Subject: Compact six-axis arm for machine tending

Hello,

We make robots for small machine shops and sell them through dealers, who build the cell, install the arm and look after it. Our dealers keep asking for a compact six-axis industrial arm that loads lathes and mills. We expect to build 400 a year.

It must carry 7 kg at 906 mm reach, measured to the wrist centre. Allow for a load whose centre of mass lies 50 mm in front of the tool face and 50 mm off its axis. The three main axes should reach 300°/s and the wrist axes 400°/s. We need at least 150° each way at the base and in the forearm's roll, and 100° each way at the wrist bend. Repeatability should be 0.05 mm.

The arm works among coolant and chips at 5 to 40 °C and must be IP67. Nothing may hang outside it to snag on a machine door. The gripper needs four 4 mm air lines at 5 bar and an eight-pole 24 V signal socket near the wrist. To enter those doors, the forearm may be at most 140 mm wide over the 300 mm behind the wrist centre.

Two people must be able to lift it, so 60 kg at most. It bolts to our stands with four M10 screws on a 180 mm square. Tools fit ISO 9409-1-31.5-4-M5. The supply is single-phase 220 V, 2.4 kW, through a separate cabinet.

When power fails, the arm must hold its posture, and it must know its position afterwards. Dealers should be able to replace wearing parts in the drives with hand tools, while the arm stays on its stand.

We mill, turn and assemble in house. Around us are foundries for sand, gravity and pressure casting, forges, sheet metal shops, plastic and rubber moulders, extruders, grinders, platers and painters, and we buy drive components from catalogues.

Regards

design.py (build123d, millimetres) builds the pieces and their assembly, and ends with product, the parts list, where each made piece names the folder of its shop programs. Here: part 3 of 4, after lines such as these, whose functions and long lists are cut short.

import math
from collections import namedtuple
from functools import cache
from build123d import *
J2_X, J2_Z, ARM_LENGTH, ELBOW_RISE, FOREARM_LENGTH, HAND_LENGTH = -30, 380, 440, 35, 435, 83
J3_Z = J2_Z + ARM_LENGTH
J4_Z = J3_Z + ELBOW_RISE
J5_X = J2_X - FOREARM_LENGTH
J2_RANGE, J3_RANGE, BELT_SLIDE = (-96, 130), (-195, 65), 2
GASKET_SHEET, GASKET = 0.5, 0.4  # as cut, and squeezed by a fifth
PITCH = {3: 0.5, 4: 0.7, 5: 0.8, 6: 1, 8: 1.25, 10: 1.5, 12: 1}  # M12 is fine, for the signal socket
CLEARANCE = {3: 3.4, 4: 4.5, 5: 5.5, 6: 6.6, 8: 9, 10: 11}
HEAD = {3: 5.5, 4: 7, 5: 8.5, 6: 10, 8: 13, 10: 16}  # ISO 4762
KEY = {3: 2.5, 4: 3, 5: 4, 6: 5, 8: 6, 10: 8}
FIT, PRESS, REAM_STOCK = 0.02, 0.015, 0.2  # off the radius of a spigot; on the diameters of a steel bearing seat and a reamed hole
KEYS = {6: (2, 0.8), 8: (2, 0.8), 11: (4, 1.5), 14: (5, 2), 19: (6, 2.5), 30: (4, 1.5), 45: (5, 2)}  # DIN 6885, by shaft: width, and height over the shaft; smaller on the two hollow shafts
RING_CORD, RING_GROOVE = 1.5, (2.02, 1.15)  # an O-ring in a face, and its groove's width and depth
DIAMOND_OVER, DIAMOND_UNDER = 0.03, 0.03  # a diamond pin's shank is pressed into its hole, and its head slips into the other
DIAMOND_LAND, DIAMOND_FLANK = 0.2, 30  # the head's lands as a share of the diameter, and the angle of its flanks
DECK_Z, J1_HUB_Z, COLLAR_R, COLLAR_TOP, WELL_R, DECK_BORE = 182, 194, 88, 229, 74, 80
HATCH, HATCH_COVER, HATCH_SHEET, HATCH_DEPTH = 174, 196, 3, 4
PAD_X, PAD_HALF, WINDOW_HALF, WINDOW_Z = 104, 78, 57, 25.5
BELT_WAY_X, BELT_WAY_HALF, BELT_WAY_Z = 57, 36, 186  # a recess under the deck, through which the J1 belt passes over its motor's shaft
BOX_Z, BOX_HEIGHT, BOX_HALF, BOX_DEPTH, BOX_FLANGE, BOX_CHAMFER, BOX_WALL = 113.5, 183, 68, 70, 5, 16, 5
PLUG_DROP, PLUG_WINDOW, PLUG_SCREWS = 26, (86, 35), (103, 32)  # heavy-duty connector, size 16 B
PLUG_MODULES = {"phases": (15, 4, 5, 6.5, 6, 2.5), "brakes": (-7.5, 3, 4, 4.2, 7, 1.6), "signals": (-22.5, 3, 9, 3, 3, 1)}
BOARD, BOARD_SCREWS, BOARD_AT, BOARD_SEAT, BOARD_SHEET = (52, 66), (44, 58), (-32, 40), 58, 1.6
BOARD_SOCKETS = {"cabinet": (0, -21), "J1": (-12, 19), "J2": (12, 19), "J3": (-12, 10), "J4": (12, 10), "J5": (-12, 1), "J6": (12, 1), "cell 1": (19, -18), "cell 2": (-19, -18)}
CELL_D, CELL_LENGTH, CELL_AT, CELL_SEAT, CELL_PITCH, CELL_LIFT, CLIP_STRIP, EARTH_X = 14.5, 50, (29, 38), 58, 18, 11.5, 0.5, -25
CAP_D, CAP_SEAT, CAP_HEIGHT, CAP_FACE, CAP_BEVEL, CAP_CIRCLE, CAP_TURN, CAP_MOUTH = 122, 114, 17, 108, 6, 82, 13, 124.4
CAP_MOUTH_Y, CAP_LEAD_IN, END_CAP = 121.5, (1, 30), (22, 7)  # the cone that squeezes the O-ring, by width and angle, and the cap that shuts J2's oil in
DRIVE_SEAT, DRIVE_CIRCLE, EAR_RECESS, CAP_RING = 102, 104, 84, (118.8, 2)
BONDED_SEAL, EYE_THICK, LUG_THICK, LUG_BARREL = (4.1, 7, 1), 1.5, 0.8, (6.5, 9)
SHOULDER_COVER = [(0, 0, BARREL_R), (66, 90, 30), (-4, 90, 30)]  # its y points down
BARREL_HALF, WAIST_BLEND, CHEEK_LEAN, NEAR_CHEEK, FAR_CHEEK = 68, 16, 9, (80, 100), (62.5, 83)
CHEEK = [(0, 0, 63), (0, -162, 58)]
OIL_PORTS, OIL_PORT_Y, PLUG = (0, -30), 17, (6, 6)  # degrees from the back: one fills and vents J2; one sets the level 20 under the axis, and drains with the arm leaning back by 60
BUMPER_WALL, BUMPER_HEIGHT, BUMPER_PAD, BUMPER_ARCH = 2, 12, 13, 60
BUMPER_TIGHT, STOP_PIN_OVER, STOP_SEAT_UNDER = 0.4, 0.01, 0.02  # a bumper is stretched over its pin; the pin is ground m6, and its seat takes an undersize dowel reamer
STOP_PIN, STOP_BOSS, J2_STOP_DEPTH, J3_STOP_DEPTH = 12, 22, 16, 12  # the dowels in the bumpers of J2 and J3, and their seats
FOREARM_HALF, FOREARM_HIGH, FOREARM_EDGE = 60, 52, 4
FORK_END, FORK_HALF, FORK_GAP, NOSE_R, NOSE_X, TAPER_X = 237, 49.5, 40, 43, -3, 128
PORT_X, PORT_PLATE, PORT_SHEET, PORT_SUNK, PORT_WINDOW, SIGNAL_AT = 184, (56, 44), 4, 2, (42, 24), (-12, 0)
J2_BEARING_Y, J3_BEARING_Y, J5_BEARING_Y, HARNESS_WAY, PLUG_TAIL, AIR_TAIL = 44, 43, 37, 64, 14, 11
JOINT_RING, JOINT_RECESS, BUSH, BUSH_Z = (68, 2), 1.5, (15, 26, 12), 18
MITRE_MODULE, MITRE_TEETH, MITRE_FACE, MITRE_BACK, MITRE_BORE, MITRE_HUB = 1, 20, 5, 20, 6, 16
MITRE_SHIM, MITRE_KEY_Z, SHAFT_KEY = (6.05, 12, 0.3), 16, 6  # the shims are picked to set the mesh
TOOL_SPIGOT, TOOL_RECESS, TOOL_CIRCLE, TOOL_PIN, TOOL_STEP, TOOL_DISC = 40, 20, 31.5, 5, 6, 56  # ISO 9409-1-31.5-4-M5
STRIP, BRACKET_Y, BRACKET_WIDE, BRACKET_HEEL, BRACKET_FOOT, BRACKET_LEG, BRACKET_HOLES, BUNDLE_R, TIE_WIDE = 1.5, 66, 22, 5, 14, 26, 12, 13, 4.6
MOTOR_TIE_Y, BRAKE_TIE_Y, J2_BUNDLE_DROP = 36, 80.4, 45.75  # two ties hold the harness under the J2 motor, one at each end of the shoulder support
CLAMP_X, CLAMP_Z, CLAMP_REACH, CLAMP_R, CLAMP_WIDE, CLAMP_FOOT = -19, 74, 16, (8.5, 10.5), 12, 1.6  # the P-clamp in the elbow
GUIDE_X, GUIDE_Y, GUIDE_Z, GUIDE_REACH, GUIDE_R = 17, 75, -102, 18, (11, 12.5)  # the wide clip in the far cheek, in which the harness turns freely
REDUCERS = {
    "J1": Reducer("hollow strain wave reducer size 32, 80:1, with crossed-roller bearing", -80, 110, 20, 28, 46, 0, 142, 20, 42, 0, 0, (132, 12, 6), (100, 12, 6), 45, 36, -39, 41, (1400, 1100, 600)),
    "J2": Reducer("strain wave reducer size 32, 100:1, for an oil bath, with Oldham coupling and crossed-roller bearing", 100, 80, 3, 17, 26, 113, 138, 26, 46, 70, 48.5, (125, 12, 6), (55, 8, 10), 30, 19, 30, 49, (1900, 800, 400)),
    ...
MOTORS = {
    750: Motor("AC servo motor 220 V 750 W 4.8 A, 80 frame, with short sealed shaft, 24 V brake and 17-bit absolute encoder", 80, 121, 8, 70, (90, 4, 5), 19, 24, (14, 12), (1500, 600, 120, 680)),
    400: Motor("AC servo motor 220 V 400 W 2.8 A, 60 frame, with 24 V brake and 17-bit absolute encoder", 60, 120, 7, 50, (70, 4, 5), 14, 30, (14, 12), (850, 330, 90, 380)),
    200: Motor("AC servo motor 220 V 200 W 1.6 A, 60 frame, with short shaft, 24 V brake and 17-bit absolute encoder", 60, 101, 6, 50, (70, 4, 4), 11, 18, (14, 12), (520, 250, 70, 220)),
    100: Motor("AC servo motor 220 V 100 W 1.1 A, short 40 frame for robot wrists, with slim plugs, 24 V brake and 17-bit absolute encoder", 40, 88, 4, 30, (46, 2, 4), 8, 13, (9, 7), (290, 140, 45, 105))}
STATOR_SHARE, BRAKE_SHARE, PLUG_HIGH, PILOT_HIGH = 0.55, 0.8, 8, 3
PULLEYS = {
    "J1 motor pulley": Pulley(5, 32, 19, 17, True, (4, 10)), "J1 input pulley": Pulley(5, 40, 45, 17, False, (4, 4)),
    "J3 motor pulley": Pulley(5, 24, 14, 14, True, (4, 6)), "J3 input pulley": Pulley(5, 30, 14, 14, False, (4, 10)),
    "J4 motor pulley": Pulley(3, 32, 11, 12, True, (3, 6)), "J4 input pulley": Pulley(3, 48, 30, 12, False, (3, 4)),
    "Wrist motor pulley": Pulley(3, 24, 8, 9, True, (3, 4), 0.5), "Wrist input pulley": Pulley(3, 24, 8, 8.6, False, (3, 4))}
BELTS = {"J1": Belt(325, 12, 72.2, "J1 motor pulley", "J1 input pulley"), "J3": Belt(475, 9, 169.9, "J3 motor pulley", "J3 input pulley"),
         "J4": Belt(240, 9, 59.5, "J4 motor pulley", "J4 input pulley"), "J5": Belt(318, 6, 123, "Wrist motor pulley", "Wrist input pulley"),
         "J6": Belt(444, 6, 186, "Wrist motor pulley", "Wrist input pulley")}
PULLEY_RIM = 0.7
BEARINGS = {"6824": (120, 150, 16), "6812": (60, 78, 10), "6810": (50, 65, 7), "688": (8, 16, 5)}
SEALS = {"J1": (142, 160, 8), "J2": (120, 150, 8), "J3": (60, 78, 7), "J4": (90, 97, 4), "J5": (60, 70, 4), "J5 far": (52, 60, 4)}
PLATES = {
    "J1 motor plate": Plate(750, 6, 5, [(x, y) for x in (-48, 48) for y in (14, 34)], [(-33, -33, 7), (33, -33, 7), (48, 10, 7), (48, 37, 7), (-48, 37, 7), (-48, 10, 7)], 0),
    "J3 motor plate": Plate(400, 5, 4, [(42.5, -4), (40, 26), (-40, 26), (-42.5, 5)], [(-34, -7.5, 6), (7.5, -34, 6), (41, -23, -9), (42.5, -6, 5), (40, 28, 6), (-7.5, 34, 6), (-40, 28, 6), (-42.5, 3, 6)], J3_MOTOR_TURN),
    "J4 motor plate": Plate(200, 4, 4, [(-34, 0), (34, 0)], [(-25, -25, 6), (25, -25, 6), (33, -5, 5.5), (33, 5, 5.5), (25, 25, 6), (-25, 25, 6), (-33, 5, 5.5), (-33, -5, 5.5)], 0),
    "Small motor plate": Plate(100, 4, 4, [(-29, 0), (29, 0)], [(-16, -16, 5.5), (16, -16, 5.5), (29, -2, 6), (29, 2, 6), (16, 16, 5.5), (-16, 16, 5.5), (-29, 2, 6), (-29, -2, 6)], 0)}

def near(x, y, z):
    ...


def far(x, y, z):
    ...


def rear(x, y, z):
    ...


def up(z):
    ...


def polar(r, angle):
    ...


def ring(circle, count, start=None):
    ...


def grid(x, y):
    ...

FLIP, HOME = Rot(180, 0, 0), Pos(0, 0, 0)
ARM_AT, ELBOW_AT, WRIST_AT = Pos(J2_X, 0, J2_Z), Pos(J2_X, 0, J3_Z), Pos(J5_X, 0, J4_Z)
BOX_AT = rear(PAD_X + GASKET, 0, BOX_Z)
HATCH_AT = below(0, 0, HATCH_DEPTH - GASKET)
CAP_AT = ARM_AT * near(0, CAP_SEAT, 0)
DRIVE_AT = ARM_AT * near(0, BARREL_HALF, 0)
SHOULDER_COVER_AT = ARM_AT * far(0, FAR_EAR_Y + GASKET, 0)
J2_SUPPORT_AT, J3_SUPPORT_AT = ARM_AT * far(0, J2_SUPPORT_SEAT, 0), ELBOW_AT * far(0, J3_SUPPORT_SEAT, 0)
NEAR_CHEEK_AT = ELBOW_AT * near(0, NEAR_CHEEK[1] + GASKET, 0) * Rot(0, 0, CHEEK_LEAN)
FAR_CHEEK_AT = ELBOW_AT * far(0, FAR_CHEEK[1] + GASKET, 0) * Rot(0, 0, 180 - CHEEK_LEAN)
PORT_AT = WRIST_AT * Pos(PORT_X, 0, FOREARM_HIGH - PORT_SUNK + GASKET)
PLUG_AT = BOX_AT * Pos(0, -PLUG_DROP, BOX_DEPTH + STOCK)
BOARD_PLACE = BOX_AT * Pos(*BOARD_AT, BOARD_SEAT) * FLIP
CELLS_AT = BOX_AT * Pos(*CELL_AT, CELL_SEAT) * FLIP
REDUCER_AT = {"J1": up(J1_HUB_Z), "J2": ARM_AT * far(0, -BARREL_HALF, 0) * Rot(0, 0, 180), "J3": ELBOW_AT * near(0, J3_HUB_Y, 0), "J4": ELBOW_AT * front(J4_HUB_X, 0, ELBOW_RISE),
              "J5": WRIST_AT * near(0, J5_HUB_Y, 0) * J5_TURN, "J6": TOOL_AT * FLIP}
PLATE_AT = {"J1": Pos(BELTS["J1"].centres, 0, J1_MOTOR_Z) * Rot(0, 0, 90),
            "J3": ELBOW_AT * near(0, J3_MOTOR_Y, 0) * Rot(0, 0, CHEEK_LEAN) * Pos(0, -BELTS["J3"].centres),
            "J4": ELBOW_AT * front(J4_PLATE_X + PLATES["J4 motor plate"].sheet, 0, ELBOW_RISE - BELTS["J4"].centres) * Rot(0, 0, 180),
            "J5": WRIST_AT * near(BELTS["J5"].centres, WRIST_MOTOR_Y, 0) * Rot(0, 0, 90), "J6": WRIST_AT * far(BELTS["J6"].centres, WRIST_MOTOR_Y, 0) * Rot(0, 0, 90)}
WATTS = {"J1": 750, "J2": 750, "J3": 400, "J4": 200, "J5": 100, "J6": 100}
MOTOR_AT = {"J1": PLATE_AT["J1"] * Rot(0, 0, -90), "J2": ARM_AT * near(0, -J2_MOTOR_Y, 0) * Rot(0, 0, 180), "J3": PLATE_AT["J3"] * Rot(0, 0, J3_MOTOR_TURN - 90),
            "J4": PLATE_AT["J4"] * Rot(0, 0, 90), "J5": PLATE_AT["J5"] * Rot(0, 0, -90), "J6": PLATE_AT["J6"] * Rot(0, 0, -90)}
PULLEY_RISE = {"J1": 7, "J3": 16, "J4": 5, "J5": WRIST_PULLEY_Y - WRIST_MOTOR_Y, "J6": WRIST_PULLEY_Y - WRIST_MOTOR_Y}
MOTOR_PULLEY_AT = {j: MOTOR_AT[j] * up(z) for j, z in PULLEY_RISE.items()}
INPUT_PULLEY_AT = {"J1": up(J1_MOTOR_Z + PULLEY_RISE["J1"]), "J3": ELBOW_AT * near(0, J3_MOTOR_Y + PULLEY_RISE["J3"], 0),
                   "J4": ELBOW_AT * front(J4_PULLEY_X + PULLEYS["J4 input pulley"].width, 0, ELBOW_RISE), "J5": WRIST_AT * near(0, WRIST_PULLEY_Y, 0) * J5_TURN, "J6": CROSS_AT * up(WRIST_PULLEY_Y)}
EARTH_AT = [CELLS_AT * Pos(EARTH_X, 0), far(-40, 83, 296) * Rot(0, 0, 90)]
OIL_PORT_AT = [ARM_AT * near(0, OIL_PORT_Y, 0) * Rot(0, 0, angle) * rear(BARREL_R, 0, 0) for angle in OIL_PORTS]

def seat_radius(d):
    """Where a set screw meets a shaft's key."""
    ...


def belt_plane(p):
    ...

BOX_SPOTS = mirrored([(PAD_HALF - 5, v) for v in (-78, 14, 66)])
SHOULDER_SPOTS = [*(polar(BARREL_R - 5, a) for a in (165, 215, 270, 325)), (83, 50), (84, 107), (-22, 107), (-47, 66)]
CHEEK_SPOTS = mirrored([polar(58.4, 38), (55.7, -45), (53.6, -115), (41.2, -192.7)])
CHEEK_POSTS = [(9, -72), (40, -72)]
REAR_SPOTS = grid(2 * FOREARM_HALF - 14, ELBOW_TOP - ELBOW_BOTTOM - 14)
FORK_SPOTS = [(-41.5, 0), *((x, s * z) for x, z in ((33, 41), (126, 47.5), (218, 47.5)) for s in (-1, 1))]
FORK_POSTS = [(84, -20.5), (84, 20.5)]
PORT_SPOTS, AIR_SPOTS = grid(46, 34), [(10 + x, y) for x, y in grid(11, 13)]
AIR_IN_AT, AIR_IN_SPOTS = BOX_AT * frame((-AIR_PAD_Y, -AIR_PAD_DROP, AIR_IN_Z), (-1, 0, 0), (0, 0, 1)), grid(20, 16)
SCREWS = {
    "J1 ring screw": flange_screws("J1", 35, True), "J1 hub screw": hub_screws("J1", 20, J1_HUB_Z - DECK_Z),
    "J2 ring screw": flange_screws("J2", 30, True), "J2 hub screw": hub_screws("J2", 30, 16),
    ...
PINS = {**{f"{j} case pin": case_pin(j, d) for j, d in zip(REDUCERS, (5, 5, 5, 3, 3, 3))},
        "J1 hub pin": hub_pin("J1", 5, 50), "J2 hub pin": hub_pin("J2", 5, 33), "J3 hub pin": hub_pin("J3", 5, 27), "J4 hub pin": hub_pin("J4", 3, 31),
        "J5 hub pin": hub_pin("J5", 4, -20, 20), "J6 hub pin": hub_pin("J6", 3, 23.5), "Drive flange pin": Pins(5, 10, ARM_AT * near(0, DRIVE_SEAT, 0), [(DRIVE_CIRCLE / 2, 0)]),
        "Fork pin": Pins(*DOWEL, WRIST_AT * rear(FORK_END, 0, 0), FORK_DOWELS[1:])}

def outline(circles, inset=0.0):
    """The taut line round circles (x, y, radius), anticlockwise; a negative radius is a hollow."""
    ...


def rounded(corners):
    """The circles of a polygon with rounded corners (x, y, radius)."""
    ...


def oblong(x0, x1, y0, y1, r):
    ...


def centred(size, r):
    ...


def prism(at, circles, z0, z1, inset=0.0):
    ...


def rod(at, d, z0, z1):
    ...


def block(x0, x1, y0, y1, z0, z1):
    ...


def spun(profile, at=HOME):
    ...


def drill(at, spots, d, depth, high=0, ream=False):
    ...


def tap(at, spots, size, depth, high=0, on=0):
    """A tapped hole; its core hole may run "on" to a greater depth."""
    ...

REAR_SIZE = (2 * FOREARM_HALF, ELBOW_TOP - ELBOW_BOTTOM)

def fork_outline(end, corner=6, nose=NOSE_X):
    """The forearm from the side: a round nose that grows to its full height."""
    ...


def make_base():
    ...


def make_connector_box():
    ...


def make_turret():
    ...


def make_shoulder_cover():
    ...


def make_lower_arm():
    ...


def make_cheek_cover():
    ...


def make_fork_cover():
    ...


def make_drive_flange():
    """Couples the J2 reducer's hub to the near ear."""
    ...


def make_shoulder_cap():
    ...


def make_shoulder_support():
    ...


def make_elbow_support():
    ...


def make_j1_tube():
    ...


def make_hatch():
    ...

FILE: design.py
def motor_plate(name):
    p = PLATES[name]
    m, shaft_side = MOTORS[p.motor], up(p.sheet)
    with BuildPart() as plate:
        with BuildSketch():
            add(Face(outline(p.outline)))
            Circle(m.pilot / 2 + 0.1, mode=Mode.SUBTRACT)
            with Locations(*p.slots):
                SlotCenterToCenter(2 * BELT_SLIDE, CLEARANCE[p.screw], rotation=90, mode=Mode.SUBTRACT)
        extrude(amount=p.sheet)
        tap(shaft_side, ring(m.ring[0], 4, 45 + p.turn), m.ring[2], p.sheet + 2 * PITCH[m.ring[2]])
    return plate.part


def make_j1_motor_plate():
    return motor_plate("J1 motor plate")


def make_j3_motor_plate():
    return motor_plate("J3 motor plate")


def make_j4_motor_plate():
    return motor_plate("J4 motor plate")


def make_small_motor_plate():
    return motor_plate("Small motor plate")


def make_cable_bracket():
    """The harness is tied to its leg."""
    with BuildPart() as bracket:
        with BuildSketch(Plane.YZ):
            with BuildLine():
                FilletPolyline((BRACKET_HEEL, STRIP / 2), (STRIP / 2 - BRACKET_FOOT, STRIP / 2), (STRIP / 2 - BRACKET_FOOT, BRACKET_LEG), radius=1.5 * STRIP)
            trace(line_width=STRIP)
        extrude(amount=BRACKET_WIDE / 2, both=True)
        drill(up(STRIP), grid(BRACKET_HOLES, 0), CLEARANCE[4], STRIP + 0.5)
    return bracket.part


def gasket(circles, land, spots, size, posts=(), window=None):
    """A frame under a cover's rim, with an eye for each screw and a tongue to each post."""
    with BuildPart() as seal:
        with BuildSketch():
            add(Face(outline(window or circles, 0 if window else land)))
            with Locations(*spots, *(p for p, _ in posts)):
                Circle(size + 1, mode=Mode.SUBTRACT)
            for post, root in posts:
                add(Face(outline([(*post, 3), (*root, 3)])), mode=Mode.SUBTRACT)
        opening = extrude(amount=GASKET_SHEET, mode=Mode.PRIVATE)
        with BuildSketch():
            add(Face(outline(circles)))
            with Locations(*spots, *(p for p, _ in posts)):
                Circle(CLEARANCE[size] / 2, mode=Mode.SUBTRACT)
        extrude(amount=GASKET_SHEET)
        add(opening, mode=Mode.SUBTRACT)
    return seal.part


def make_hatch_gasket():
    with BuildPart() as seal:
        with BuildSketch():
            Circle(HATCH_COVER / 2)
            Circle(HATCH / 2, mode=Mode.SUBTRACT)
            with Locations(*SCREWS["Hatch screw"].spots):
                Circle(CLEARANCE[3] / 2, mode=Mode.SUBTRACT)
        extrude(amount=GASKET_SHEET)
    return seal.part

def make_box_gasket():
    top, chamfer = BOX_HEIGHT / 2, BOX_CHAMFER + PAD_HALF - BOX_HALF
    edge = rounded([(-PAD_HALF, -top, 10), (PAD_HALF, -top, 10), (PAD_HALF, top - chamfer + 8, 4), (PAD_HALF - chamfer, top, 8), (chamfer - PAD_HALF, top, 8), (-PAD_HALF, top - chamfer + 8, 4)])
    return gasket(edge, 0, BOX_SPOTS, 4, window=oblong(-WINDOW_HALF - 2, WINDOW_HALF + 2, 5 - top, BELT_WAY_Z + 1 - BOX_Z, 5))


def make_shoulder_gasket():
    return gasket(SHOULDER_COVER, 5, SHOULDER_SPOTS, 4)


def make_cheek_gasket():
    return gasket(CHEEK, 5, CHEEK_SPOTS, 4, [(CHEEK_POSTS[0], CHEEK_POSTS[1]), (CHEEK_POSTS[1], (57, CHEEK_POSTS[1][1]))])


def make_rear_gasket():
    return gasket(centred(REAR_SIZE, FOREARM_EDGE), 0, REAR_SPOTS, 4, window=centred([v - 9 for v in REAR_SIZE], 1))


def make_fork_gasket():
    return gasket(fork_outline(FORK_END - GASKET), 4, FORK_SPOTS, 3, [((x, z), (x - 6, z * 2.2)) for x, z in FORK_POSTS])


def make_port_gasket():
    return gasket(centred(PORT_PLATE, 4.5), 0, PORT_SPOTS, 3, window=centred(PORT_WINDOW, 5))


def make_backup_board():
    with BuildPart() as board:
        with BuildSketch():
            Rectangle(*BOARD)
            with Locations(*grid(*BOARD_SCREWS)):
                Circle(1.6, mode=Mode.SUBTRACT)
        extrude(amount=BOARD_SHEET)
    return board.part


# Bought pieces
def key(d, z0, z1):
    """The key that a bought shaft comes with."""
    wide = KEYS[d][0]
    return block(seat_radius(d) - wide, seat_radius(d), -wide / 2, wide / 2, z0, z1)


def keyway(d, z0, z1):
    return block(0, seat_radius(d) + 0.2, -KEYS[d][0] / 2, KEYS[d][0] / 2, z0, z1)


def pin_holes(j, name):
    p = PINS[name]
    return [rod(REDUCER_AT[j].inverse() * p.at * Pos(*spot), p.d, 0, p.length / 2 + 0.5) for spot in p.spots]


def cup_radius(r):
    return min(r.hub_d / 2 - 4, r.ring[0] * 0.33)


def make_reducer_case(j):
    r = REDUCERS[j]
    body, hub, cup, top = (r.body_d or r.flange_d) / 2, r.hub_d / 2 + 0.05, cup_radius(r) + 0.3, max(r.flange_to, r.tail_to)
    mouth = r.shaft_d / 2 + 0.05 if j != "J2" else r.tail_d / 2 - 3
    step = [(body, r.flange_from), (r.flange_d / 2, r.flange_from)] if r.body_d else []
    tail = [(r.tail_d / 2, r.flange_to), (r.tail_d / 2, top)] if r.tail_d else []
    lid = r.flange_to - 1.5 if r.tail_d < 2 * cup + 2 and r.tail_d else top - 1.5
    with BuildPart() as case:
        add(spun([(hub, r.hub_out), (body, r.hub_out), *step, (r.flange_d / 2, r.flange_to), *tail, (mouth, top), (mouth, lid), (cup, lid), (cup, r.hub_to + 0.05), (hub, r.hub_to + 0.05)]))
        with Locations(*((x, y, r.flange_to) for x, y in ring(*r.ring[:2]))):
            Hole(CLEARANCE[r.ring[2]] / 2, r.flange_to - r.flange_from)
        add(pin_holes(j, f"{j} case pin"), mode=Mode.SUBTRACT)
    return case.part


def hub_threads(j):
    s = SCREWS[f"{j} hub screw"]
    return [{"male": False, "d": s.size, "pitch": PITCH[s.size], "from": [x, y, 0], "to": [x, y, s.length - s.grip + 1.5]} for x, y in s.spots]


def make_reducer_hub(j):
    r, s = REDUCERS[j], SCREWS[f"{j} hub screw"]
    cup, floor = cup_radius(r), r.hub_to if j == "J2" else cam_span(r)[0] - 0.2
    with BuildPart() as hub:
        add(spun([(r.hub_bore / 2, 0), (r.hub_d / 2, 0), (r.hub_d / 2, r.hub_to), (cup, r.hub_to), (cup, cam_span(r)[1]), (cup - 0.6, cam_span(r)[1]), (cup - 0.6, floor), (r.hub_bore / 2, floor)]))
        add([rod(Pos(x, y), s.size, 0, s.length - s.grip + 1.5) for x, y in s.spots] + pin_holes(j, f"{j} hub pin"), mode=Mode.SUBTRACT)
    return hub.part


def cam_span(r):
    return max(r.hub_to + 0.5, r.flange_to - 16), r.flange_to - 2


def make_wave_generator(j):
    r = REDUCERS[j]
    low, high = cam_span(r)
    with BuildPart() as cam:
        add([rod(HOME, 2 * cup_radius(r) - 1.3, low, high), rod(HOME, r.shaft_d, r.shaft_from, r.shaft_to)])
        if j == "J2":
            add([rod(HOME, r.hollow, r.shaft_from + 2, r.shaft_to), rod(HOME, CLEARANCE[6], 0, r.shaft_to), keyway(r.hollow, r.shaft_from + 2, r.shaft_to)], mode=Mode.SUBTRACT)
            with Locations(up(high)), PolarLocations(25, 6):  # the oil passes into the cup
                Hole(4, high - low)
        elif r.hollow:
            add(key(r.shaft_d, r.shaft_from, r.shaft_from + PULLEYS[BELTS[j].driven].width))
            add(rod(HOME, r.hollow, r.shaft_from, r.shaft_to), mode=Mode.SUBTRACT)
        elif j == "J6":
            apex = HAND_LENGTH - 2 * TOOL_STEP
            add(rod(HOME, 10, r.tail_to + 0.5, apex - MITRE_BACK - MITRE_SHIM[2]))
            add(rear(seat_radius(r.shaft_d), 0, apex - MITRE_KEY_Z) * make_shaft_key(), mode=Mode.SUBTRACT)
        else:
            add(key(r.shaft_d, r.shaft_to - PULLEYS[BELTS[j].driven].width + 1, r.shaft_to))
    return cam.part


def relief(m):
    return m.ring[0] / 2 * math.sqrt(0.5) - HEAD[m.ring[2]] / 2 - 0.4


def motor_section(m):
    """A square frame with its corners relieved for the flange screws."""
    with BuildSketch() as section:
        Rectangle(m.frame, m.frame)
        with GridLocations(2 * relief(m) + m.frame, 2 * relief(m) + m.frame, 2, 2):
            RectangleRounded(m.frame, m.frame, HEAD[m.ring[2]] / 2, mode=Mode.SUBTRACT)
    return section.sketch


def plug_spot(watts, encoder):
    """The middle of a motor plug's outer face."""
    m = MOTORS[watts]
    return Vector(m.frame * (0.35 if encoder else 0.5) + PLUG_HIGH, 0, -m.length * ((BRAKE_SHARE + 1) if encoder else (STATOR_SHARE + BRAKE_SHARE)) / 2)


def motor_plug(watts, encoder):
    (x, _, z), (wide, long) = plug_spot(watts, encoder), MOTORS[watts].plug
    return block(x - PLUG_HIGH - 2, x, -wide / 2, wide / 2, z - long / 2, z + long / 2)


def make_stator(watts):
    m = MOTORS[watts]
    with BuildPart() as stator:
        extrude(motor_section(m), amount=-m.length * STATOR_SHARE)
        with BuildSketch():
            RectangleRounded(m.frame, m.frame, m.frame / 8)
            with Locations(*ring(*m.ring[:2], 45)):
                Circle(CLEARANCE[m.ring[2]] / 2, mode=Mode.SUBTRACT)
        extrude(amount=-m.flange)
        add(rod(HOME, m.pilot - FIT, 0, PILOT_HIGH))
        add([rod(HOME, m.shaft_d + 0.1, -m.length, PILOT_HIGH), rod(HOME, m.frame / 2 + 1, -m.length, -m.flange - 4)], mode=Mode.SUBTRACT)
    return stator.part


def make_brake(watts):
    m = MOTORS[watts]
    with BuildPart() as brake:
        extrude(up(-m.length * BRAKE_SHARE) * motor_section(m), amount=m.length * (BRAKE_SHARE - STATOR_SHARE))
        add(motor_plug(watts, False))
        add([rod(HOME, m.shaft_d + 0.1, -m.length, 0), rod(HOME, m.frame * 0.7, -m.length * STATOR_SHARE - 9, -m.length * STATOR_SHARE - 5)], mode=Mode.SUBTRACT)
    return brake.part


def make_encoder(watts):
    m = MOTORS[watts]
    with BuildPart() as encoder:
        add(rod(HOME, m.frame * 0.7, -m.length, -m.length * BRAKE_SHARE))
        chamfer(encoder.edges().sort_by(Axis.Z)[0], 2)
        add(motor_plug(watts, True))
        add(rod(HOME, m.frame * 0.55, 4 - m.length, -m.length * BRAKE_SHARE), mode=Mode.SUBTRACT)
    return encoder.part


def make_rotor(watts):
    m = MOTORS[watts]
    with BuildPart() as rotor:
        add([rod(HOME, m.shaft_d, 8 - m.length, m.shaft_out), rod(HOME, m.frame / 2, 0.1 - m.length * STATOR_SHARE, -m.flange - 4.1),
             rod(HOME, m.frame * 0.7 - 2, -m.length * STATOR_SHARE - 8.8, -m.length * STATOR_SHARE - 5.2), rod(HOME, m.frame * 0.45, 8 - m.length, 9 - m.length)])
        add(key(m.shaft_d, PILOT_HIGH + 3, m.shaft_out))
        if watts == 750:
            add(rod(HOME, 6, m.shaft_out - 14, m.shaft_out), mode=Mode.SUBTRACT)
    return rotor.part


def tip_radius(p):
    return p.pitch * p.teeth / math.tau - {3: 0.38, 5: 0.57}[p.pitch]  # HTD


def make_pulley(name):
    p = PULLEYS[name]
    r = tip_radius(p)
    with BuildPart() as pulley:
        with BuildSketch(Plane.XY.offset(p.boss)):
            Circle(r)
            with PolarLocations(r - 0.12 * p.pitch, p.teeth):
                Circle(0.31 * p.pitch, mode=Mode.SUBTRACT)
        extrude(amount=p.width - p.boss)
        add(rod(HOME, p.bore * 1.3, 0, p.boss))
        if p.flanged:
            add([rod(HOME, 2 * r + p.pitch + 1, z, z + PULLEY_RIM) for z in (p.boss, p.width - PULLEY_RIM)])
        add([rod(HOME, p.bore + FIT / 2, 0, p.width), rod(rear(0, 0, belt_plane(p)), p.screw[0], 0, r + 1), keyway(p.bore, 0, p.width)], mode=Mode.SUBTRACT)
    return pulley.part


def make_belt(j):
    b = BELTS[j]
    wheels, back = [(0, 0, tip_radius(PULLEYS[b.motor])), (0, b.centres, tip_radius(PULLEYS[b.driven]))], PULLEYS[b.motor].pitch / 3
    with BuildPart() as belt:  # its teeth are left off
        with BuildSketch():
            add(Face(outline(wheels, -back)))
            add(Face(outline(wheels)), mode=Mode.SUBTRACT)
        extrude(amount=b.width / 2, both=True)
    return belt.part


def make_mitre_gear():
    """Straight teeth that meet at the origin; heights are taken from the pitch cone, on the back cone."""
    cone = MITRE_MODULE * MITRE_TEETH / math.sqrt(2)
    along, out, toe = Vector(1, 0, 1).normalized(), Vector(1, 0, -1).normalized(), 1 - MITRE_FACE / cone
    flank = [(-1.5, 0.9), (-0.8, 0.88), (0, 0.74), (0.5, 0.55), (1, 0.3)]
    heel = [along * cone + (out * h + Vector(0, w, 0)) * MITRE_MODULE for h, w in flank + [(h, -w) for h, w in flank[::-1]]]
    root, rim = along * cone - out * 1.25, along * cone - out * 3
    with BuildPart() as gear:
        add(spun([(0, root.Z * toe + 1), (root.X * toe - 1, root.Z * toe + 1), (root.X * toe, root.Z * toe), (root.X, root.Z), (MITRE_HUB / 2, rim.Z), (MITRE_HUB / 2, MITRE_BACK), (0, MITRE_BACK)]))
        tooth = Solid.make_loft([Wire.make_polygon([p * k for p in heel]) for k in (toe + 0.01, 0.99)], ruled=True)
        add([Rot(0, 0, 360 * k / MITRE_TEETH) * tooth for k in range(MITRE_TEETH)])
        add([rod(HOME, MITRE_BORE, 0, MITRE_BACK), keyway(MITRE_BORE, 0, MITRE_BACK), rod(rear(0, 0, MITRE_KEY_Z), 3, 0, MITRE_HUB)], mode=Mode.SUBTRACT)
    return gear.part


def make_bearing_ring(name, outer):
    d, big, width = BEARINGS[name]
    with BuildPart() as race:
        with BuildSketch():
            Circle((big if outer else d + 0.32 * (big - d)) / 2)
            Circle((d + 0.32 * (big - d) + 0.5 if outer else d) / 2, mode=Mode.SUBTRACT)
        extrude(amount=width)
    return race.part


def make_lip_seal(j):
    inside, outside, width = SEALS[j]
    r, big, web = inside / 2, outside / 2, (outside - inside) / 8
    with BuildPart() as seal:
        add(spun([(big, 0), (big, width), (r + web, width), (r, width / 2), (r, web), (r + web, web), (r + 2 * web, width - web), (big - web, width - web), (big - web, 0)]))
    return seal.part


def make_cap_ring():
    with BuildPart() as cord:  # as squeezed in its groove
        add(spun([(CAP_RING[0] / 2, -0.7), (CAP_RING[0] / 2 + 0.4, -1.1), (CAP_D / 2 - 0.4, -1.1), (CAP_D / 2, -0.7), (CAP_D / 2, 0.7), (CAP_D / 2 - 0.4, 1.1), (CAP_RING[0] / 2 + 0.4, 1.1), (CAP_RING[0] / 2, 0.7)]))
    return cord.part


def make_joint_ring():
    with BuildPart() as cord:  # free; its recess squeezes it by a quarter
        Torus(sum(JOINT_RING) / 2, JOINT_RING[1] / 2)
    return cord.part


def make_face_ring(inside):
    with BuildPart() as cord:  # free; its groove squeezes it by a quarter
        Torus((inside + RING_CORD) / 2, RING_CORD / 2)
    return cord.part


def make_shaft_key():
    wide = KEYS[MITRE_BORE][0]
    with BuildPart() as parallel_key:
        with BuildSketch():
            SlotOverall(SHAFT_KEY, wide, rotation=90)
        extrude(amount=-wide)
    return parallel_key.part


def make_sleeve(inside, outside, length):
    with BuildPart() as sleeve:
        with BuildSketch():
            Circle(outside / 2)
            Circle(inside / 2, mode=Mode.SUBTRACT)
        extrude(amount=length)
    return sleeve.part


def make_earth_lug():
    with BuildPart() as lug:
        with BuildSketch():
            add(Face(outline([(0, 0, 4), (0, LUG_BARREL[0], 2)])))
            Circle(2.15, mode=Mode.SUBTRACT)
        extrude(amount=LUG_THICK)
        add(rod(Pos(0, LUG_BARREL[0]), 3.8, 0, LUG_BARREL[1]))
    return lug.part


def make_bumper(post):
    """A urethane sleeve on a stop's post or pin.

    The stops hold the drives' peak torque and a run at hand speed. At full speed the controller's limits and the brakes stop the arm.
    """
    with BuildPart() as bumper:
        add(make_sleeve(post - BUMPER_TIGHT, post + 2 * BUMPER_WALL, BUMPER_HEIGHT))
        fillet(bumper.edges().group_by(Axis.Z)[-1].sort_by(SortBy.RADIUS)[-1], 1.5)
    return bumper.part


def make_stop_pin(depth):
    """A dowel with a thread for pulling it."""
    with BuildPart() as pin:
        add(up(-depth) * make_dowel(STOP_PIN + STOP_PIN_OVER, depth + BUMPER_HEIGHT))
        with Locations(up(BUMPER_HEIGHT)):
            Hole(3, 10)
    return pin.part


def make_end_cap():
    with BuildPart() as cap:
        add(rod(HOME, END_CAP[0], -END_CAP[1], 0))
        add(rod(HOME, END_CAP[0] - 3, -END_CAP[1], -1.5), mode=Mode.SUBTRACT)
    return cap.part


def make_connector():
    """Bulkhead housing and insert of a heavy-duty connector, size 16 B, with its latch pins."""
    with BuildPart() as plug:
        with BuildSketch():
            RectangleRounded(PLUG_SCREWS[0] + 10, PLUG_SCREWS[1] + 11, 4)
            with Locations(*grid(*PLUG_SCREWS)):
                Circle(CLEARANCE[4] / 2, mode=Mode.SUBTRACT)
        extrude(amount=4)
        add([prism(HOME, centred((PLUG_SCREWS[0] - 10, 40), 5), 4, 27), prism(HOME, centred([v - 2 for v in PLUG_WINDOW], 4.5), -PLUG_TAIL, 0)])
        add([rod(near(x, 0, 19), 5, -23, 23) for x in (-32, 32)])
        add(prism(HOME, centred((PLUG_WINDOW[0], 33), 3), 14, 27), mode=Mode.SUBTRACT)
        for x, columns, rows, across, upward, pin in PLUG_MODULES.values():
            with BuildSketch(Plane.XY.offset(14)):
                with Locations((x, 0)), GridLocations(across, upward, columns, rows):
                    Circle(pin / 2)
            extrude(amount=9)
    return plug.part


def make_signal_socket():
    with BuildPart() as socket:
        with BuildSketch():
            RegularPolygon(7, 6, major_radius=False)
        extrude(amount=3)
        add(rod(HOME, 12, -8, 6))
        add(rod(HOME, 9, 1, 6), mode=Mode.SUBTRACT)
    return socket.part


def make_air_port():
    with BuildPart() as port:
        with BuildSketch():
            RegularPolygon(4, 6, major_radius=False)
        extrude(amount=3)
        add([rod(HOME, 5, -6, 0), rod(HOME, 3.2, -AIR_TAIL, -6)])
        add([rod(HOME, 2, -AIR_TAIL, 0), rod(HOME, 4, 0, 3)], mode=Mode.SUBTRACT)
    return port.part


def make_cell():
    with BuildPart() as cell:
        Cylinder(CELL_D / 2, CELL_LENGTH, rotation=(90, 0, 0))
        fillet(cell.edges().filter_by(GeomType.CIRCLE), 0.8)
    return cell.part


def make_cell_clip():
    r = CELL_D / 2
    with BuildPart() as clip:
        with BuildSketch(Plane.XZ):
            with Locations((0, CELL_LIFT)):
                Circle(r + CLIP_STRIP)
            Rectangle(8, CELL_LIFT, align=(Align.CENTER, Align.MIN))
            with Locations((0, CELL_LIFT)):
                Circle(r, mode=Mode.SUBTRACT)
                Rectangle(0.85 * CELL_D, CELL_D, align=(Align.CENTER, Align.MIN), mode=Mode.SUBTRACT)
            with Locations((0, CLIP_STRIP)):
                Rectangle(8 - 2 * CLIP_STRIP, CELL_LIFT, align=(Align.CENTER, Align.MIN), mode=Mode.SUBTRACT)
        extrude(amount=7, both=True)
        add(rod(HOME, CLEARANCE[3], 0, CLIP_STRIP), mode=Mode.SUBTRACT)
    return clip.part


def tie_band(loop, head):
    """A cable tie drawn tight round circles, with its head at a spot."""
    with BuildSketch() as band:
        add(Face(outline(loop, -1.1)))
        with Locations(head):
            Rectangle(6, 4)
        add(Face(outline(loop)), mode=Mode.SUBTRACT)
    return band.sketch


def make_cable_tie():
    loop = [(0, -BRACKET_FOOT - BUNDLE_R, BUNDLE_R + 0.5), (BRACKET_WIDE / 2, STRIP - BRACKET_FOOT - 0.5, 0.5), (-BRACKET_WIDE / 2, STRIP - BRACKET_FOOT - 0.5, 0.5)]
    with BuildPart() as tie:
        extrude(tie_band(loop, (0, STRIP - BRACKET_FOOT + 2.5)), amount=TIE_WIDE)
    return tie.part


def make_eye_tie():
    """Hangs the harness from a screw where it enters the far ear."""
    with BuildPart() as tie:
        with BuildSketch():
            add(Face(outline([(0, 0, 4.5), (0, 7.5, 3)])))
            Circle(CLEARANCE[4] / 2, mode=Mode.SUBTRACT)
        extrude(amount=EYE_THICK)
        extrude(up(EYE_THICK - TIE_WIDE) * tie_band([(x, 23, 12) for x, _ in grid(24, 0)], (0, 8.9)), amount=TIE_WIDE)
    return tie.part


def make_motor_tie(*front):
    """Goes round the J2 motor, the bundle under it and the leads (height, diameter) on its front."""
    half, flat = MOTORS[750].frame / 2, relief(MOTORS[750])
    corners = [(x, y, 0.05) for x, y in ((half, -flat), (half, flat), (flat, half), (-flat, half), (-half, flat))]
    under = [(-a, b - J2_BUNDLE_DROP, LEADS[name][0] / 2 + 0.05) for name in ("air 4", "air 2") for a, b in [LEADS[name][J2_LANE]]]
    loop = [*corners, *((-half - d / 2, z, d / 2 + 0.05) for z, d in front), (-half, -flat, 0.05), (-flat, -half, 0.05), *under, (flat, -half, 0.05)]
    with BuildPart() as tie:
        extrude(tie_band(loop, (0, half + 2.5)), amount=TIE_WIDE)
    return tie.part


def make_p_clamp(radii, reach):
    inside, outside = radii
    across = rear(0, -reach, outside)
    with BuildPart() as clamp:
        add([rod(across, 2 * outside, -CLAMP_WIDE / 2, CLAMP_WIDE / 2), prism(HOME, oblong(-CLAMP_WIDE / 2 + 0.5, CLAMP_WIDE / 2 - 0.5, -reach - 1, 5, 1), 0, CLAMP_FOOT)])
        add([rod(across, 2 * inside, -CLAMP_WIDE, CLAMP_WIDE), rod(HOME, CLEARANCE[4], 0, CLAMP_FOOT)], mode=Mode.SUBTRACT)
    return clamp.part


@cache
def make_dowel(d, length):
    with BuildPart() as dowel:
        add(rod(HOME, d, 0, length))
        chamfer(dowel.edges().filter_by(GeomType.CIRCLE), d / 10)
    return dowel.part


@cache
def make_diamond_pin(d, length):
    """A round shank and a head with two lands, which clock a piece and leave it 0.07 each way along the radius."""
    r, land = (d - DIAMOND_UNDER) / 2, DIAMOND_LAND * d / 2
    rise = math.sqrt(r ** 2 - land ** 2)
    side = land + rise * math.tan(math.radians(DIAMOND_FLANK))
    with BuildPart() as pin:
        with BuildSketch():
            Circle(r)
            Polygon((side, 0), (land, rise), (0, d), (-land, rise), (-side, 0), (-land, -rise), (0, -d), (land, -rise), align=None, mode=Mode.INTERSECT)
        extrude(amount=length / 2)
        add(rod(HOME, d + DIAMOND_OVER, -length / 2, 0))
        add(up(-length / 2) * make_dowel(d + DIAMOND_OVER, length), mode=Mode.INTERSECT)
    return pin.part


@cache
def make_screw(kind, size, length):
    r, tip = size / 2, min(0.12 * size, 0.6)
    head, top, key = {"ISO4762": ([(r, 0), (HEAD[size] / 2, 0), (HEAD[size] / 2, 0.9 * size), (0.45 * HEAD[size], size)], size, KEY[size]),
                      "ISO10642": ([(r, -0.62 * size), (1.12 * size, 0)], 0, KEY[size] - 0.5), "ISO4026": ([(r, 0)], 0, size / 2)}[kind]
    with BuildPart() as screw:
        add(spun([(0, -length), (r - tip, -length), (r, tip - length), *head, (0, top)]))
        with BuildSketch(Plane.XY.offset(top)):
            RegularPolygon(key / 2, 6, major_radius=False)
        extrude(amount=-0.45 * size, mode=Mode.SUBTRACT)
    return screw.part


# The harness. Each lead has its diameter, its look, and its lanes in the bundles: flat under the turret's floor, and at J1, J2, J3 and J4.
# The cables are torsion-rated, 360 degrees a metre each way, and greased where they move.
# Where leads lie across each other, their lines are not always a full diameter apart
LEADS = {
    "J2 power": (6.5, "orange rubber", (-15, 3), (-9.5, 3.5)),
    "J3 power": (6.5, "orange rubber", (-8.2, 3), (-4.5, 9), (0, 2.5)),
    "J4 power": (5, "orange rubber", (-2.3, 3), (-2, 3), (0, -3.25), polar(6, 320)),
    "J6 power": (4, "orange rubber", (2.8, 3), (2, 10), (-5.2, 3.75), polar(6.4, 120), polar(5.3, 112.5)),
    "J5 power": (4, "orange rubber", (7.9, 3), (3.8, 4), (5.2, 3.75), polar(2.1, 100), (0, 0)),
    "signals": (4, "grey rubber", (13, 3), (9.5, 4.5), (9.2, 3.75), polar(6.4, 80), polar(5.3, 67.5)),
    "J5 encoder": (4, "green rubber", (-16, -3.2), (-10, -3), (-13.2, 3.75), polar(6.4, 40), polar(5.3, 22.5)),
    "J3 encoder": (4, "green rubber", (-12, -3.2), (-7.5, -7.5), (-12.5, -0.25)),
    "J4 encoder": (4, "green rubber", (-8, -3.2), (-5, -2), (-9.2, 3.75), polar(6.4, 280)),
    "J6 encoder": (4, "green rubber", (-4, -3.2), (-3, -10), (-8.5, -0.25), polar(6.4, 160), polar(5.3, 157.5)),
    "air 1": (4, "blue plastic", (0, -3.2), (-0.5, -5.5), (-4.5, -0.25), polar(6.4, 200), polar(5.3, 202.5)),
    "air 2": (4, "blue plastic", (4, -3.2), (3, -10), (-6.5, -3.75), polar(6.4, 240), polar(5.3, 247.5)),
    "air 3": (4, "blue plastic", (8, -3.2), (3.5, -2), (4.5, -0.25), polar(2.1, 280), polar(5.3, 292.5)),
    "air 4": (4, "blue plastic", (12, -3.2), (7.5, -7.5), (6.5, -3.75), polar(6.4, 0), polar(5.3, 337.5)),
    "J2 encoder": (4, "green rubber", (16, -3.2), (10, -3), (8.5, -0.25)),
    "turret earth": (3, "yellow rubber", (17, 2), (7, 9))}
FLAT_LANE, J1_LANE, J2_LANE, J3_LANE, J4_LANE, BEND = 2, 3, 4, 5, 6, 3.25
J2_POWER_LEAD, J2_ENCODER_LEAD = (0, LEADS["J2 power"][0]), (-22, LEADS["J2 encoder"][0])  # height and diameter, on the front of their motor
TIE_Y, UNDER_MOTOR, CLAMP_MIDDLE = BRACKET_Y - BRACKET_FOOT - BUNDLE_R, J2_Z - J2_BUNDLE_DROP, (J2_X + CLAMP_X + CLAMP_R[1], J3_Z + CLAMP_Z - CLAMP_REACH)
PLUG_TAILS = {"J1 power": (8, 10), "J2 power": (8, -10), "J3 power": (18, -9), "J4 power": (10, 0), "J6 power": (22, 0), "J5 power": (22, 7),
              "encoder trunk": (-22, 8), "signals": (-22, -8), "turret earth": (36, 8), "box earth": (36, 13)}
# Corners of the bundle's middle line: name, link, place, lanes, shift across, way across where the bundle is turned, least radius
Corner = namedtuple("Corner", "name link place lanes shift across radius", defaults=[0, None, 0])
TRUNK = [
    # From the tie in the base to the eye tie nothing grips the harness: it winds down round the J1 axis and rises loose through the tube,
    # so that J1 twists 520 or more of each lead, where its 170 degrees need 472
    Corner("tie", "base", (0, TIE_Y, 132), J1_LANE, across=(-1, 0, 0)), *(Corner("", "base", place, J1_LANE) for place in ((-72, 48, 134), (-84, -36, 120), (-14, -78, 96), (0, 0, 93))),
    Corner("", "turret", (0, 0, 231), J1_LANE, across=(-1, 0, 0)), Corner("", "turret", (0, 0, 262), J1_LANE),
    Corner("", "turret", (-7, 51, 260), FLAT_LANE), Corner("ear", "turret", (-9, 69, 267), FLAT_LANE), Corner("loop", "turret", (-4, 98, 284), J1_LANE),
    # From the eye tie to the brake tie the harness lies in a loop, which unrolls as J2 turns: each lead has 170 or more, where the range needs 150 to 165
    Corner("", "turret", (41, 104, 281), J2_LANE, 0, (0, 1, 0.5), 14), Corner("", "lower arm", (32, 105, 345), J2_LANE, radius=14),
    Corner("", "lower arm", (J2_X, 105.5, UNDER_MOTOR), J2_LANE, across=(0, 1, 0.16)), Corner("motor", "lower arm", (J2_X, MOTOR_TIE_Y + TIE_WIDE, UNDER_MOTOR), J2_LANE, across=(-1, 0, 0)),
    # From the motor tie to the clamp in the elbow nothing grips it either, so that J3 twists 650 or more of each lead, where its 195 degrees need 542
    Corner("", "lower arm", (J2_X, 10, UNDER_MOTOR), J2_LANE), Corner("", "lower arm", (24, 12, UNDER_MOTOR - 1), J2_LANE, radius=24), Corner("", "lower arm", (24, 16, 420), J2_LANE),
    Corner("waist", "lower arm", (12, 24, 520), J2_LANE, across=(-1, -1, 0)), Corner("", "lower arm", (5, 46, 635), J3_LANE, across=(-1, 0, 0)),
    *(Corner("", "lower arm", (J2_X + GUIDE_X + GUIDE_REACH, GUIDE_Y + GUIDE_R[1], z), J3_LANE, across=(-1, 0, 0)) for z in (680, 745)),
    Corner("", "lower arm", (0, 93, 775), J3_LANE), Corner("", "lower arm", (J2_X, 93, J3_Z + 4), J3_LANE), Corner("", "elbow", (J2_X - 3, 28, J3_Z + 14), J3_LANE),
    *(Corner(name, "elbow", (CLAMP_MIDDLE[0], y, CLAMP_MIDDLE[1]), lanes) for name, y, lanes in (("", 28, J3_LANE), ("clamp", -8, J3_LANE), ("", -36, J4_LANE))),
    # From the clamp to the bush nothing grips the harness: it swings round behind the pulley, slides in the J4 tube and lies in a slack coil in the extension,
    # so that J4 twists 500 or more of each lead
    Corner("", "elbow", (38, -36, J4_Z + 20), J4_LANE), Corner("", "elbow", (38, 0, J4_Z), J4_LANE), Corner("", "elbow", (-50, 0, J4_Z), J4_LANE),
    *(Corner("", "forearm", (x, y, J4_Z + z), J4_LANE) for x, y, z in ((-160, -1, -1), (-162, 41, 16), (-183, 34, -24), (-179, -36, -22), (-192, -35, 15), (-197, 0, BUSH_Z))),
    Corner("bush", "forearm", (J5_X + FORK_END + JOINT_RECESS, 0, J4_Z + BUSH_Z), J4_LANE)]


def along_trunk(name, last):
    """One lead's corners beside the bundle's middle line, as far as the corner named "last"."""
    places, points = [Vector(0, TIE_Y, 0), *(Vector(c.place) for c in TRUNK), Vector(J5_X, 0, J4_Z + BUSH_Z)], []
    for c, before, here, after in zip(TRUNK, places, places[1:], places[2:]):
        way, on = (here - before).normalized(), (after - here).normalized()
        if c.across:
            across = (Vector(c.across) - way * way.dot(Vector(c.across))).normalized()
        a, b = LEADS[name][c.lanes]
        beside, mitre = across * (a + c.shift) + across.cross(way) * b, (way + on).normalized()
        points.append((c.link, here + beside - way * (beside.dot(mitre) / way.dot(mitre)), c.radius))
        across -= mitre * (2 * across.dot(mitre))
        if c.name == last:
            return points


def lead(d, finish, corners):
    """A cable through corners (link, place, least radius), each rounded to at least three diameters."""
    corners = [(c[0], Vector(c[1]), max(BEND * d, c[2] if len(c) > 2 else 0)) for c in corners]
    through = [(corners[0][0], corners[0][1], (corners[1][1] - corners[0][1]).normalized())]
    for (_, before, _), (link, here, r), (_, after, _) in zip(corners, corners[1:], corners[2:]):
        way, on = (here - before).normalized(), (after - here).normalized()
        half = math.radians(way.get_angle(on)) / 2
        reach = r * math.tan(half)
        bend = [(here - way * reach, way), (here + on * reach, on)] if reach > 2 else [(here, (way + on).normalized())]
        if half > 0.5:
            bend.insert(1, (here + (on - way).normalized() * (r / math.cos(half) - r), (way + on).normalized()))
        through += [(link, p, t) for p, t in bend if (p - through[-1][1]).dot(t) > 3]
    end = (corners[-1][0], corners[-1][1], (corners[-1][1] - corners[-2][1]).normalized())
    through = [*(p for p in through if (p[1] - end[1]).length > 3), end]
    return {"d": d, "finish": finish, "through": [[link, [round(v, 2) for v in p], [round(v, 3) for v in t]] for link, p, t in through]}


def at_point(at, *spot):
    return (at * Pos(*spot)).position


def motor_socket(j, encoder, side=(0, 0, 0)):
    """A point on a motor's plug: on its outer face, or on the side that looks that way."""
    middle = at_point(MOTOR_AT[j], *(plug_spot(WATTS[j], encoder) - Vector(4 * any(side), 0, 0)))
    return middle + Vector(side) * (min(MOTORS[WATTS[j]].plug) / 2)

def harness():
    """Every lead from the box has a service loop, so that the box can be drawn off by 120 to plug it in and to change the cells."""
    tail, board = PLUG_AT * up(-PLUG_TAIL), BOARD_PLACE * up(BOARD_SHEET)
    socket, pin = {name: at_point(board, *spot, 0) for name, spot in BOARD_SOCKETS.items()}, {name: at_point(tail, *spot, 0) for name, spot in PLUG_TAILS.items()}
    start, end = {}, {}
    # The loops lie round the base's wall: power on the far side of the J1 motor, signals and air on the near side
    for k, name in enumerate(("J2 power", "J3 power", "J4 power", "J6 power", "J5 power", "turret earth")):
        p, z = pin[name], 36 + 7 * k
        start[name] = [p, p + Vector(-10, 0, 0), (116, 49, z + 22), (74, 49, z), (16, 90, z), (-46, 91, z)]
    for k, j in enumerate(("J5", "J3", "J4", "J6", "J2")):
        s, z = socket[j], 32 + 4.5 * k + 18 * (j == "J2")
        start[f"{j} encoder"] = [s, (122 + 4.5 * (k % 2), s.Y, s.Z), (113, -53, 84 + 9 * k), (78, -52, 74 + 7 * k), (8, -90, z), (-72, -56, z)]
    start["signals"] = [pin["signals"], pin["signals"] + Vector(-10, 0, 0), (118, -46, 66), (70, -46, 64), (14, -56, 73), (-56, -42, 73)]
    for k, spot in enumerate(AIR_IN_SPOTS):
        barb, z = at_point(AIR_IN_AT, *spot, -AIR_TAIL), 50 + 4.5 * (k // 2) + 9 * (k % 2)
        start[f"air {k + 1}"] = [barb, barb + Vector(0, 15 + 7 * (k // 2), 0), (96, -45, barb.Z + 5 * (k // 2)), (56, -45, barb.Z - 8 + 5 * (k // 2)), (4, -78, z), (-64, -48, z)]
        barb, z = at_point(PORT_AT, *AIR_SPOTS[k], PORT_SHEET - AIR_TAIL), J4_Z + 24 + 5 * (k // 2)
        end[f"air {k + 1}"] = ("bush", "forearm", [(-247, barb.Y, z - 3), (barb.X, barb.Y, z), barb])
    signal = at_point(PORT_AT, *SIGNAL_AT, PORT_SHEET - 8)
    end["signals"] = ("bush", "forearm", [(-250, 0, J4_Z + 26), (signal.X, 0, J4_Z + 29), signal])
    # Both J2 leads pass under the brake tie on the front of their motor before they reach their plugs; the encoder's turns back for it behind the motor tie
    (x, z), (u, w) = ((J2_X - (MOTORS[750].frame + d) / 2, J2_Z + height) for height, d in (J2_POWER_LEAD, J2_ENCODER_LEAD))
    p, e, lane = motor_socket("J2", False, (0, 1, 0)), motor_socket("J2", True, (0, 0, -1)), along_trunk("J2 encoder", "motor")[-1][1]
    end["J2 power"] = ("loop", "lower arm", [(47, 88, 282), (41, 93, 376), (-13, 114, 360), (-62, 114, 338), (x, 110, z), (x, p.Y, z)])
    end["J2 encoder"] = ("motor", "lower arm", [(lane.X, 12, lane.Z), (u, 12, w - 35), (u, 12, w), (u, 99, w), e])
    lug = at_point(EARTH_AT[1], 0, *LUG_BARREL)
    end["turret earth"] = ("ear", "turret", [(-25, 101, 278), (lug.X, 106, lug.Z), lug])
    for name, encoder in (("J3 power", False), ("J3 encoder", True)):
        p = motor_socket("J3", encoder)
        end[name] = ("waist", "lower arm", [p + (p - at_point(MOTOR_AT["J3"], 0, 0, plug_spot(400, encoder).Z)).normalized() * 22, p])
    # Both J4 leads pass through the clamp, and drop behind it to their plugs
    p, e = motor_socket("J4", False, (0, -1, 0)) + Vector(0, 0, 1), motor_socket("J4", True, (0, -1, 0))
    power, serial = (along_trunk(name, "clamp")[-1][1] for name in ("J4 power", "J4 encoder"))
    end["J4 power"] = ("clamp", "elbow", [(power.X, -29, power.Z), (power.X, -29, p.Z), (p.X, -29, p.Z), p])
    end["J4 encoder"] = ("clamp", "elbow", [(serial.X, -25, serial.Z), (serial.X, -35, e.Z), (e.X, -35, e.Z), e])
    p, e = motor_socket("J5", False, (0, 0, 1)), motor_socket("J5", True, (0, 0, 1))
    end["J5 power"] = ("bush", "forearm", [(-256, p.Y, J4_Z + 26), (p.X, p.Y, J4_Z + 28), p])
    end["J5 encoder"] = ("bush", "forearm", [(-252, 22, J4_Z + 17), (-268, 24, J4_Z + 24), (-296, 24, J4_Z + 24), (e.X, e.Y, J4_Z + 26), e])
    p, e = motor_socket("J6", False, (0, 0, 1)), motor_socket("J6", True, (0, 0, 1))
    end["J6 power"], end["J6 encoder"] = ("bush", "forearm", [(p.X, p.Y, J4_Z + 19), p]), ("bush", "forearm", [(-246, -18, J4_Z + 23), (e.X, e.Y, J4_Z + 22), e])
    cables = {}
    for name, (d, finish, *_) in LEADS.items():
        (x, _, z), (last, link, rest) = start[name][-1], end[name]
        trunk = along_trunk(name, last)
        lane = trunk[0][1]
        cables[name] = lead(d, finish, [*(("base", p) for p in (*start[name], (x, lane.Y, z), (lane.X, lane.Y, z))), *trunk, *((link, p) for p in rest)])
    p, e, s = motor_socket("J1", False, (0, 0, 1)) + Vector(0.5, 0, 0), motor_socket("J1", True), socket["J1"]
    power, serial, earth, stud = pin["J1 power"], pin["encoder trunk"], pin["box earth"], at_point(EARTH_AT[0], 0, *LUG_BARREL)
    in_base = {"J1 power": (6.5, "orange rubber", [power, (138, power.Y, power.Z), (134, 48, 130), (126, 48, 180), (p.X, p.Y, 180), p]),
               "J1 encoder": (4, "green rubber", [s, (143, s.Y, s.Z), (148, -32, 112), (152, -36, 36), (152, 40, 34), (124, 40, 36), (124, e.Y, e.Z), e]),
               "encoder trunk": (7, "green rubber", [serial, (134, serial.Y, serial.Z), (134, socket["cabinet"].Y, socket["cabinet"].Z), socket["cabinet"]]),
               "box earth": (3, "yellow rubber", [earth, (150, earth.Y, earth.Z), (140, stud.Y, 120), (140, stud.Y, stud.Z), stud])}
    for k, x in enumerate((-CELL_PITCH / 2, CELL_PITCH / 2)):
        top, s = at_point(CELLS_AT, x, -CELL_LENGTH / 2, CELL_LIFT), socket[f"cell {k + 1}"]
        in_base[f"cell {k + 1}"] = (2, "red rubber", [top, top + Vector(0, 0, 9 + 3 * k), (143 - 3 * k, 8, top.Z + 9 + 3 * k), (143 - 3 * k, s.Y, s.Z), s])
    return cables | {name: lead(d, finish, [("base", p) for p in points]) for name, (d, finish, points) in in_base.items()}


def screws(name):
    s = SCREWS[name]
    return [place * make_screw(s.kind, s.size, s.length) for place in s.places()]


def pins(name):
    p = PINS[name]
    return [p.at * Pos(*spot) * make_diamond_pin(p.d, p.length) for spot in p.spots]


def belt_place(j):
    return PLATE_AT[j] * up(PULLEY_RISE[j] + belt_plane(PULLEYS[BELTS[j].motor]))


if __name__ == "__main__":
    cheek_cover, cheek_gasket, fork_cover, fork_gasket, small_plate = make_cheek_cover(), make_cheek_gasket(), make_fork_cover(), make_fork_gasket(), make_small_motor_plate()
    cell, clip, air_port, mitre_gear = make_cell(), make_cell_clip(), make_air_port(), make_mitre_gear()
    bumper, lug, shaft_key, shim, plug = make_bumper(STOP_PIN), make_earth_lug(), make_shaft_key(), make_sleeve(*MITRE_SHIM), make_screw("ISO4026", *PLUG)
    assembly = Compound(children=[
        HOME * make_base(),  # Base-1
        HATCH_AT * up(-GASKET) * make_hatch_gasket(),  # Hatch gasket-1
        HATCH_AT * make_hatch(),  # Hatch-1
        *screws("Hatch screw"),  # Hatch screw
        BOX_AT * up(-GASKET) * make_box_gasket(),  # Box gasket-1
        BOX_AT * make_connector_box(),  # Connector box-1
        *screws("Box screw"),  # Box screw
        PLUG_AT * make_connector(),  # Connector-1
        *screws("Connector screw"),  # Connector screw
        BOARD_PLACE * make_backup_board(),  # Backup board-1
        *screws("Board screw"),  # Board screw
        *[CELLS_AT * Pos(x, 0, CELL_LIFT) * cell for x, _ in grid(CELL_PITCH, 0)],  # Cell
        *[CELLS_AT * Pos(x, 0) * clip for x, _ in grid(CELL_PITCH, 0)],  # Cell clip
        *screws("Clip screw"),  # Clip screw
        *[at * lug for at in EARTH_AT],  # Earth lug
        *screws("Box earth screw"),  # Box earth screw
        *screws("Turret earth screw"),  # Turret earth screw
        *[AIR_IN_AT * Pos(*spot) * air_port for spot in AIR_IN_SPOTS],  # Air inlet
        up(COLLAR_TOP - SEALS["J1"][2]) * make_lip_seal("J1"),  # J1 seal-1
        REDUCER_AT["J1"] * make_reducer_case("J1"),  # J1 reducer case-1
        REDUCER_AT["J1"] * make_reducer_hub("J1"),  # J1 reducer hub-1
        REDUCER_AT["J1"] * make_wave_generator("J1"),  # J1 wave generator-1
        *screws("J1 ring screw"),  # J1 ring screw
        *screws("J1 hub screw"),  # J1 hub screw
        *pins("J1 case pin"),  # J1 case pin
        *pins("J1 hub pin"),  # J1 hub pin
        MOTOR_AT["J1"] * make_stator(750),  # J1 stator-1
        MOTOR_AT["J1"] * make_brake(750),  # J1 brake-1
        MOTOR_AT["J1"] * make_encoder(750),  # J1 encoder-1
        MOTOR_AT["J1"] * make_rotor(750),  # J1 rotor-1
        *screws("J1 motor screw"),  # J1 motor screw
        PLATE_AT["J1"] * make_j1_motor_plate(),  # J1 motor plate-1
        *screws("J1 plate screw"),  # J1 plate screw
        MOTOR_PULLEY_AT["J1"] * make_pulley(BELTS["J1"].motor),  # J1 motor pulley-1
        INPUT_PULLEY_AT["J1"] * make_pulley(BELTS["J1"].driven),  # J1 input pulley-1
        *screws("J1 motor set screw"),  # J1 motor set screw
        *screws("J1 input set screw"),  # J1 input set screw
        belt_place("J1") * make_belt("J1"),  # J1 belt-1
        REDUCER_AT["J1"] * make_j1_tube(),  # J1 tube-1
        HOME * make_turret(),  # Turret-1
        DRIVE_AT * make_drive_flange(),  # Drive flange-1
        *screws("Drive flange screw"),  # Drive flange screw
        *pins("Drive flange pin"),  # Drive flange pin
        DRIVE_AT * up(SCREWS["J2 hub screw"].grip) * make_end_cap(),  # End cap-1
        CAP_AT * make_shoulder_cap(),  # Shoulder cap-1
        CAP_AT * up(1.5 + 0.7 * CAP_RING[1]) * make_cap_ring(),  # Cap O-ring-1
        *screws("Cap screw"),  # Cap screw
        *[at * up(-BONDED_SEAL[2]) * make_sleeve(*BONDED_SEAL) for at in SCREWS["Cap screw"].places()],  # Bonded seal
        J2_SUPPORT_AT * make_shoulder_support(),  # Shoulder support-1
        *screws("Shoulder support screw"),  # Shoulder support screw
        SHOULDER_COVER_AT * up(-GASKET) * make_shoulder_gasket(),  # Shoulder gasket-1
        SHOULDER_COVER_AT * make_shoulder_cover(),  # Shoulder cover-1
        *screws("Shoulder cover screw"),  # Shoulder cover screw
        ARM_AT * make_lower_arm(),  # Lower arm-1
        REDUCER_AT["J2"] * make_reducer_case("J2"),  # J2 reducer case-1
        REDUCER_AT["J2"] * make_reducer_hub("J2"),  # J2 reducer hub-1
        REDUCER_AT["J2"] * make_wave_generator("J2"),  # J2 wave generator-1
        *screws("J2 ring screw"),  # J2 ring screw
        *screws("J2 hub screw"),  # J2 hub screw
        *pins("J2 case pin"),  # J2 case pin
        *pins("J2 hub pin"),  # J2 hub pin
        MOTOR_AT["J2"] * make_stator(750),  # J2 stator-1
        MOTOR_AT["J2"] * make_brake(750),  # J2 brake-1
        MOTOR_AT["J2"] * make_encoder(750),  # J2 encoder-1
        MOTOR_AT["J2"] * make_rotor(750),  # J2 rotor-1
        *screws("J2 motor screw"),  # J2 motor screw
        *screws("J2 end screw"),  # J2 end screw
        MOTOR_AT["J2"] * up(RING_GROOVE[1] / 2) * make_face_ring(MOTORS[750].pilot),  # Motor O-ring-1
        *[at * plug for at in OIL_PORT_AT],  # Oil plug
        ARM_AT * far(0, J2_BEARING_Y, 0) * make_bearing_ring("6824", False),  # J2 inner ring-1
        ARM_AT * far(0, J2_BEARING_Y, 0) * make_bearing_ring("6824", True),  # J2 outer ring-1
        ARM_AT * far(0, BARREL_HALF - SEALS["J2"][2], 0) * make_lip_seal("J2"),  # J2 seal-1
        REDUCER_AT["J3"] * make_reducer_case("J3"),  # J3 reducer case-1
        REDUCER_AT["J3"] * make_reducer_hub("J3"),  # J3 reducer hub-1
        REDUCER_AT["J3"] * make_wave_generator("J3"),  # J3 wave generator-1
        *screws("J3 ring screw"),  # J3 ring screw
        *screws("J3 hub screw"),  # J3 hub screw
        *pins("J3 case pin"),  # J3 case pin
        *pins("J3 hub pin"),  # J3 hub pin
        MOTOR_AT["J3"] * make_stator(400),  # J3 stator-1
        MOTOR_AT["J3"] * make_brake(400),  # J3 brake-1
        MOTOR_AT["J3"] * make_encoder(400),  # J3 encoder-1
        MOTOR_AT["J3"] * make_rotor(400),  # J3 rotor-1
        *screws("J3 motor screw"),  # J3 motor screw
        PLATE_AT["J3"] * make_j3_motor_plate(),  # J3 motor plate-1
        *screws("J3 plate screw"),  # J3 plate screw
        MOTOR_PULLEY_AT["J3"] * make_pulley(BELTS["J3"].motor),  # J3 motor pulley-1
        INPUT_PULLEY_AT["J3"] * make_pulley(BELTS["J3"].driven),  # J3 input pulley-1
        *screws("J3 motor set screw"),  # J3 motor set screw
        *screws("J3 input set screw"),  # J3 input set screw
        belt_place("J3") * make_belt("J3"),  # J3 belt-1
        J3_SUPPORT_AT * make_elbow_support(),  # Elbow support-1
        *screws("Elbow support screw"),  # Elbow support screw
        NEAR_CHEEK_AT * up(-GASKET) * cheek_gasket,  # Cheek gasket-1
        NEAR_CHEEK_AT * cheek_cover,  # Cheek cover-1
        *screws("Near cheek screw"),  # Near cheek screw
        *screws("Near cheek post screw"),  # Near cheek post screw
        FAR_CHEEK_AT * up(-GASKET) * cheek_gasket,  # Cheek gasket-2
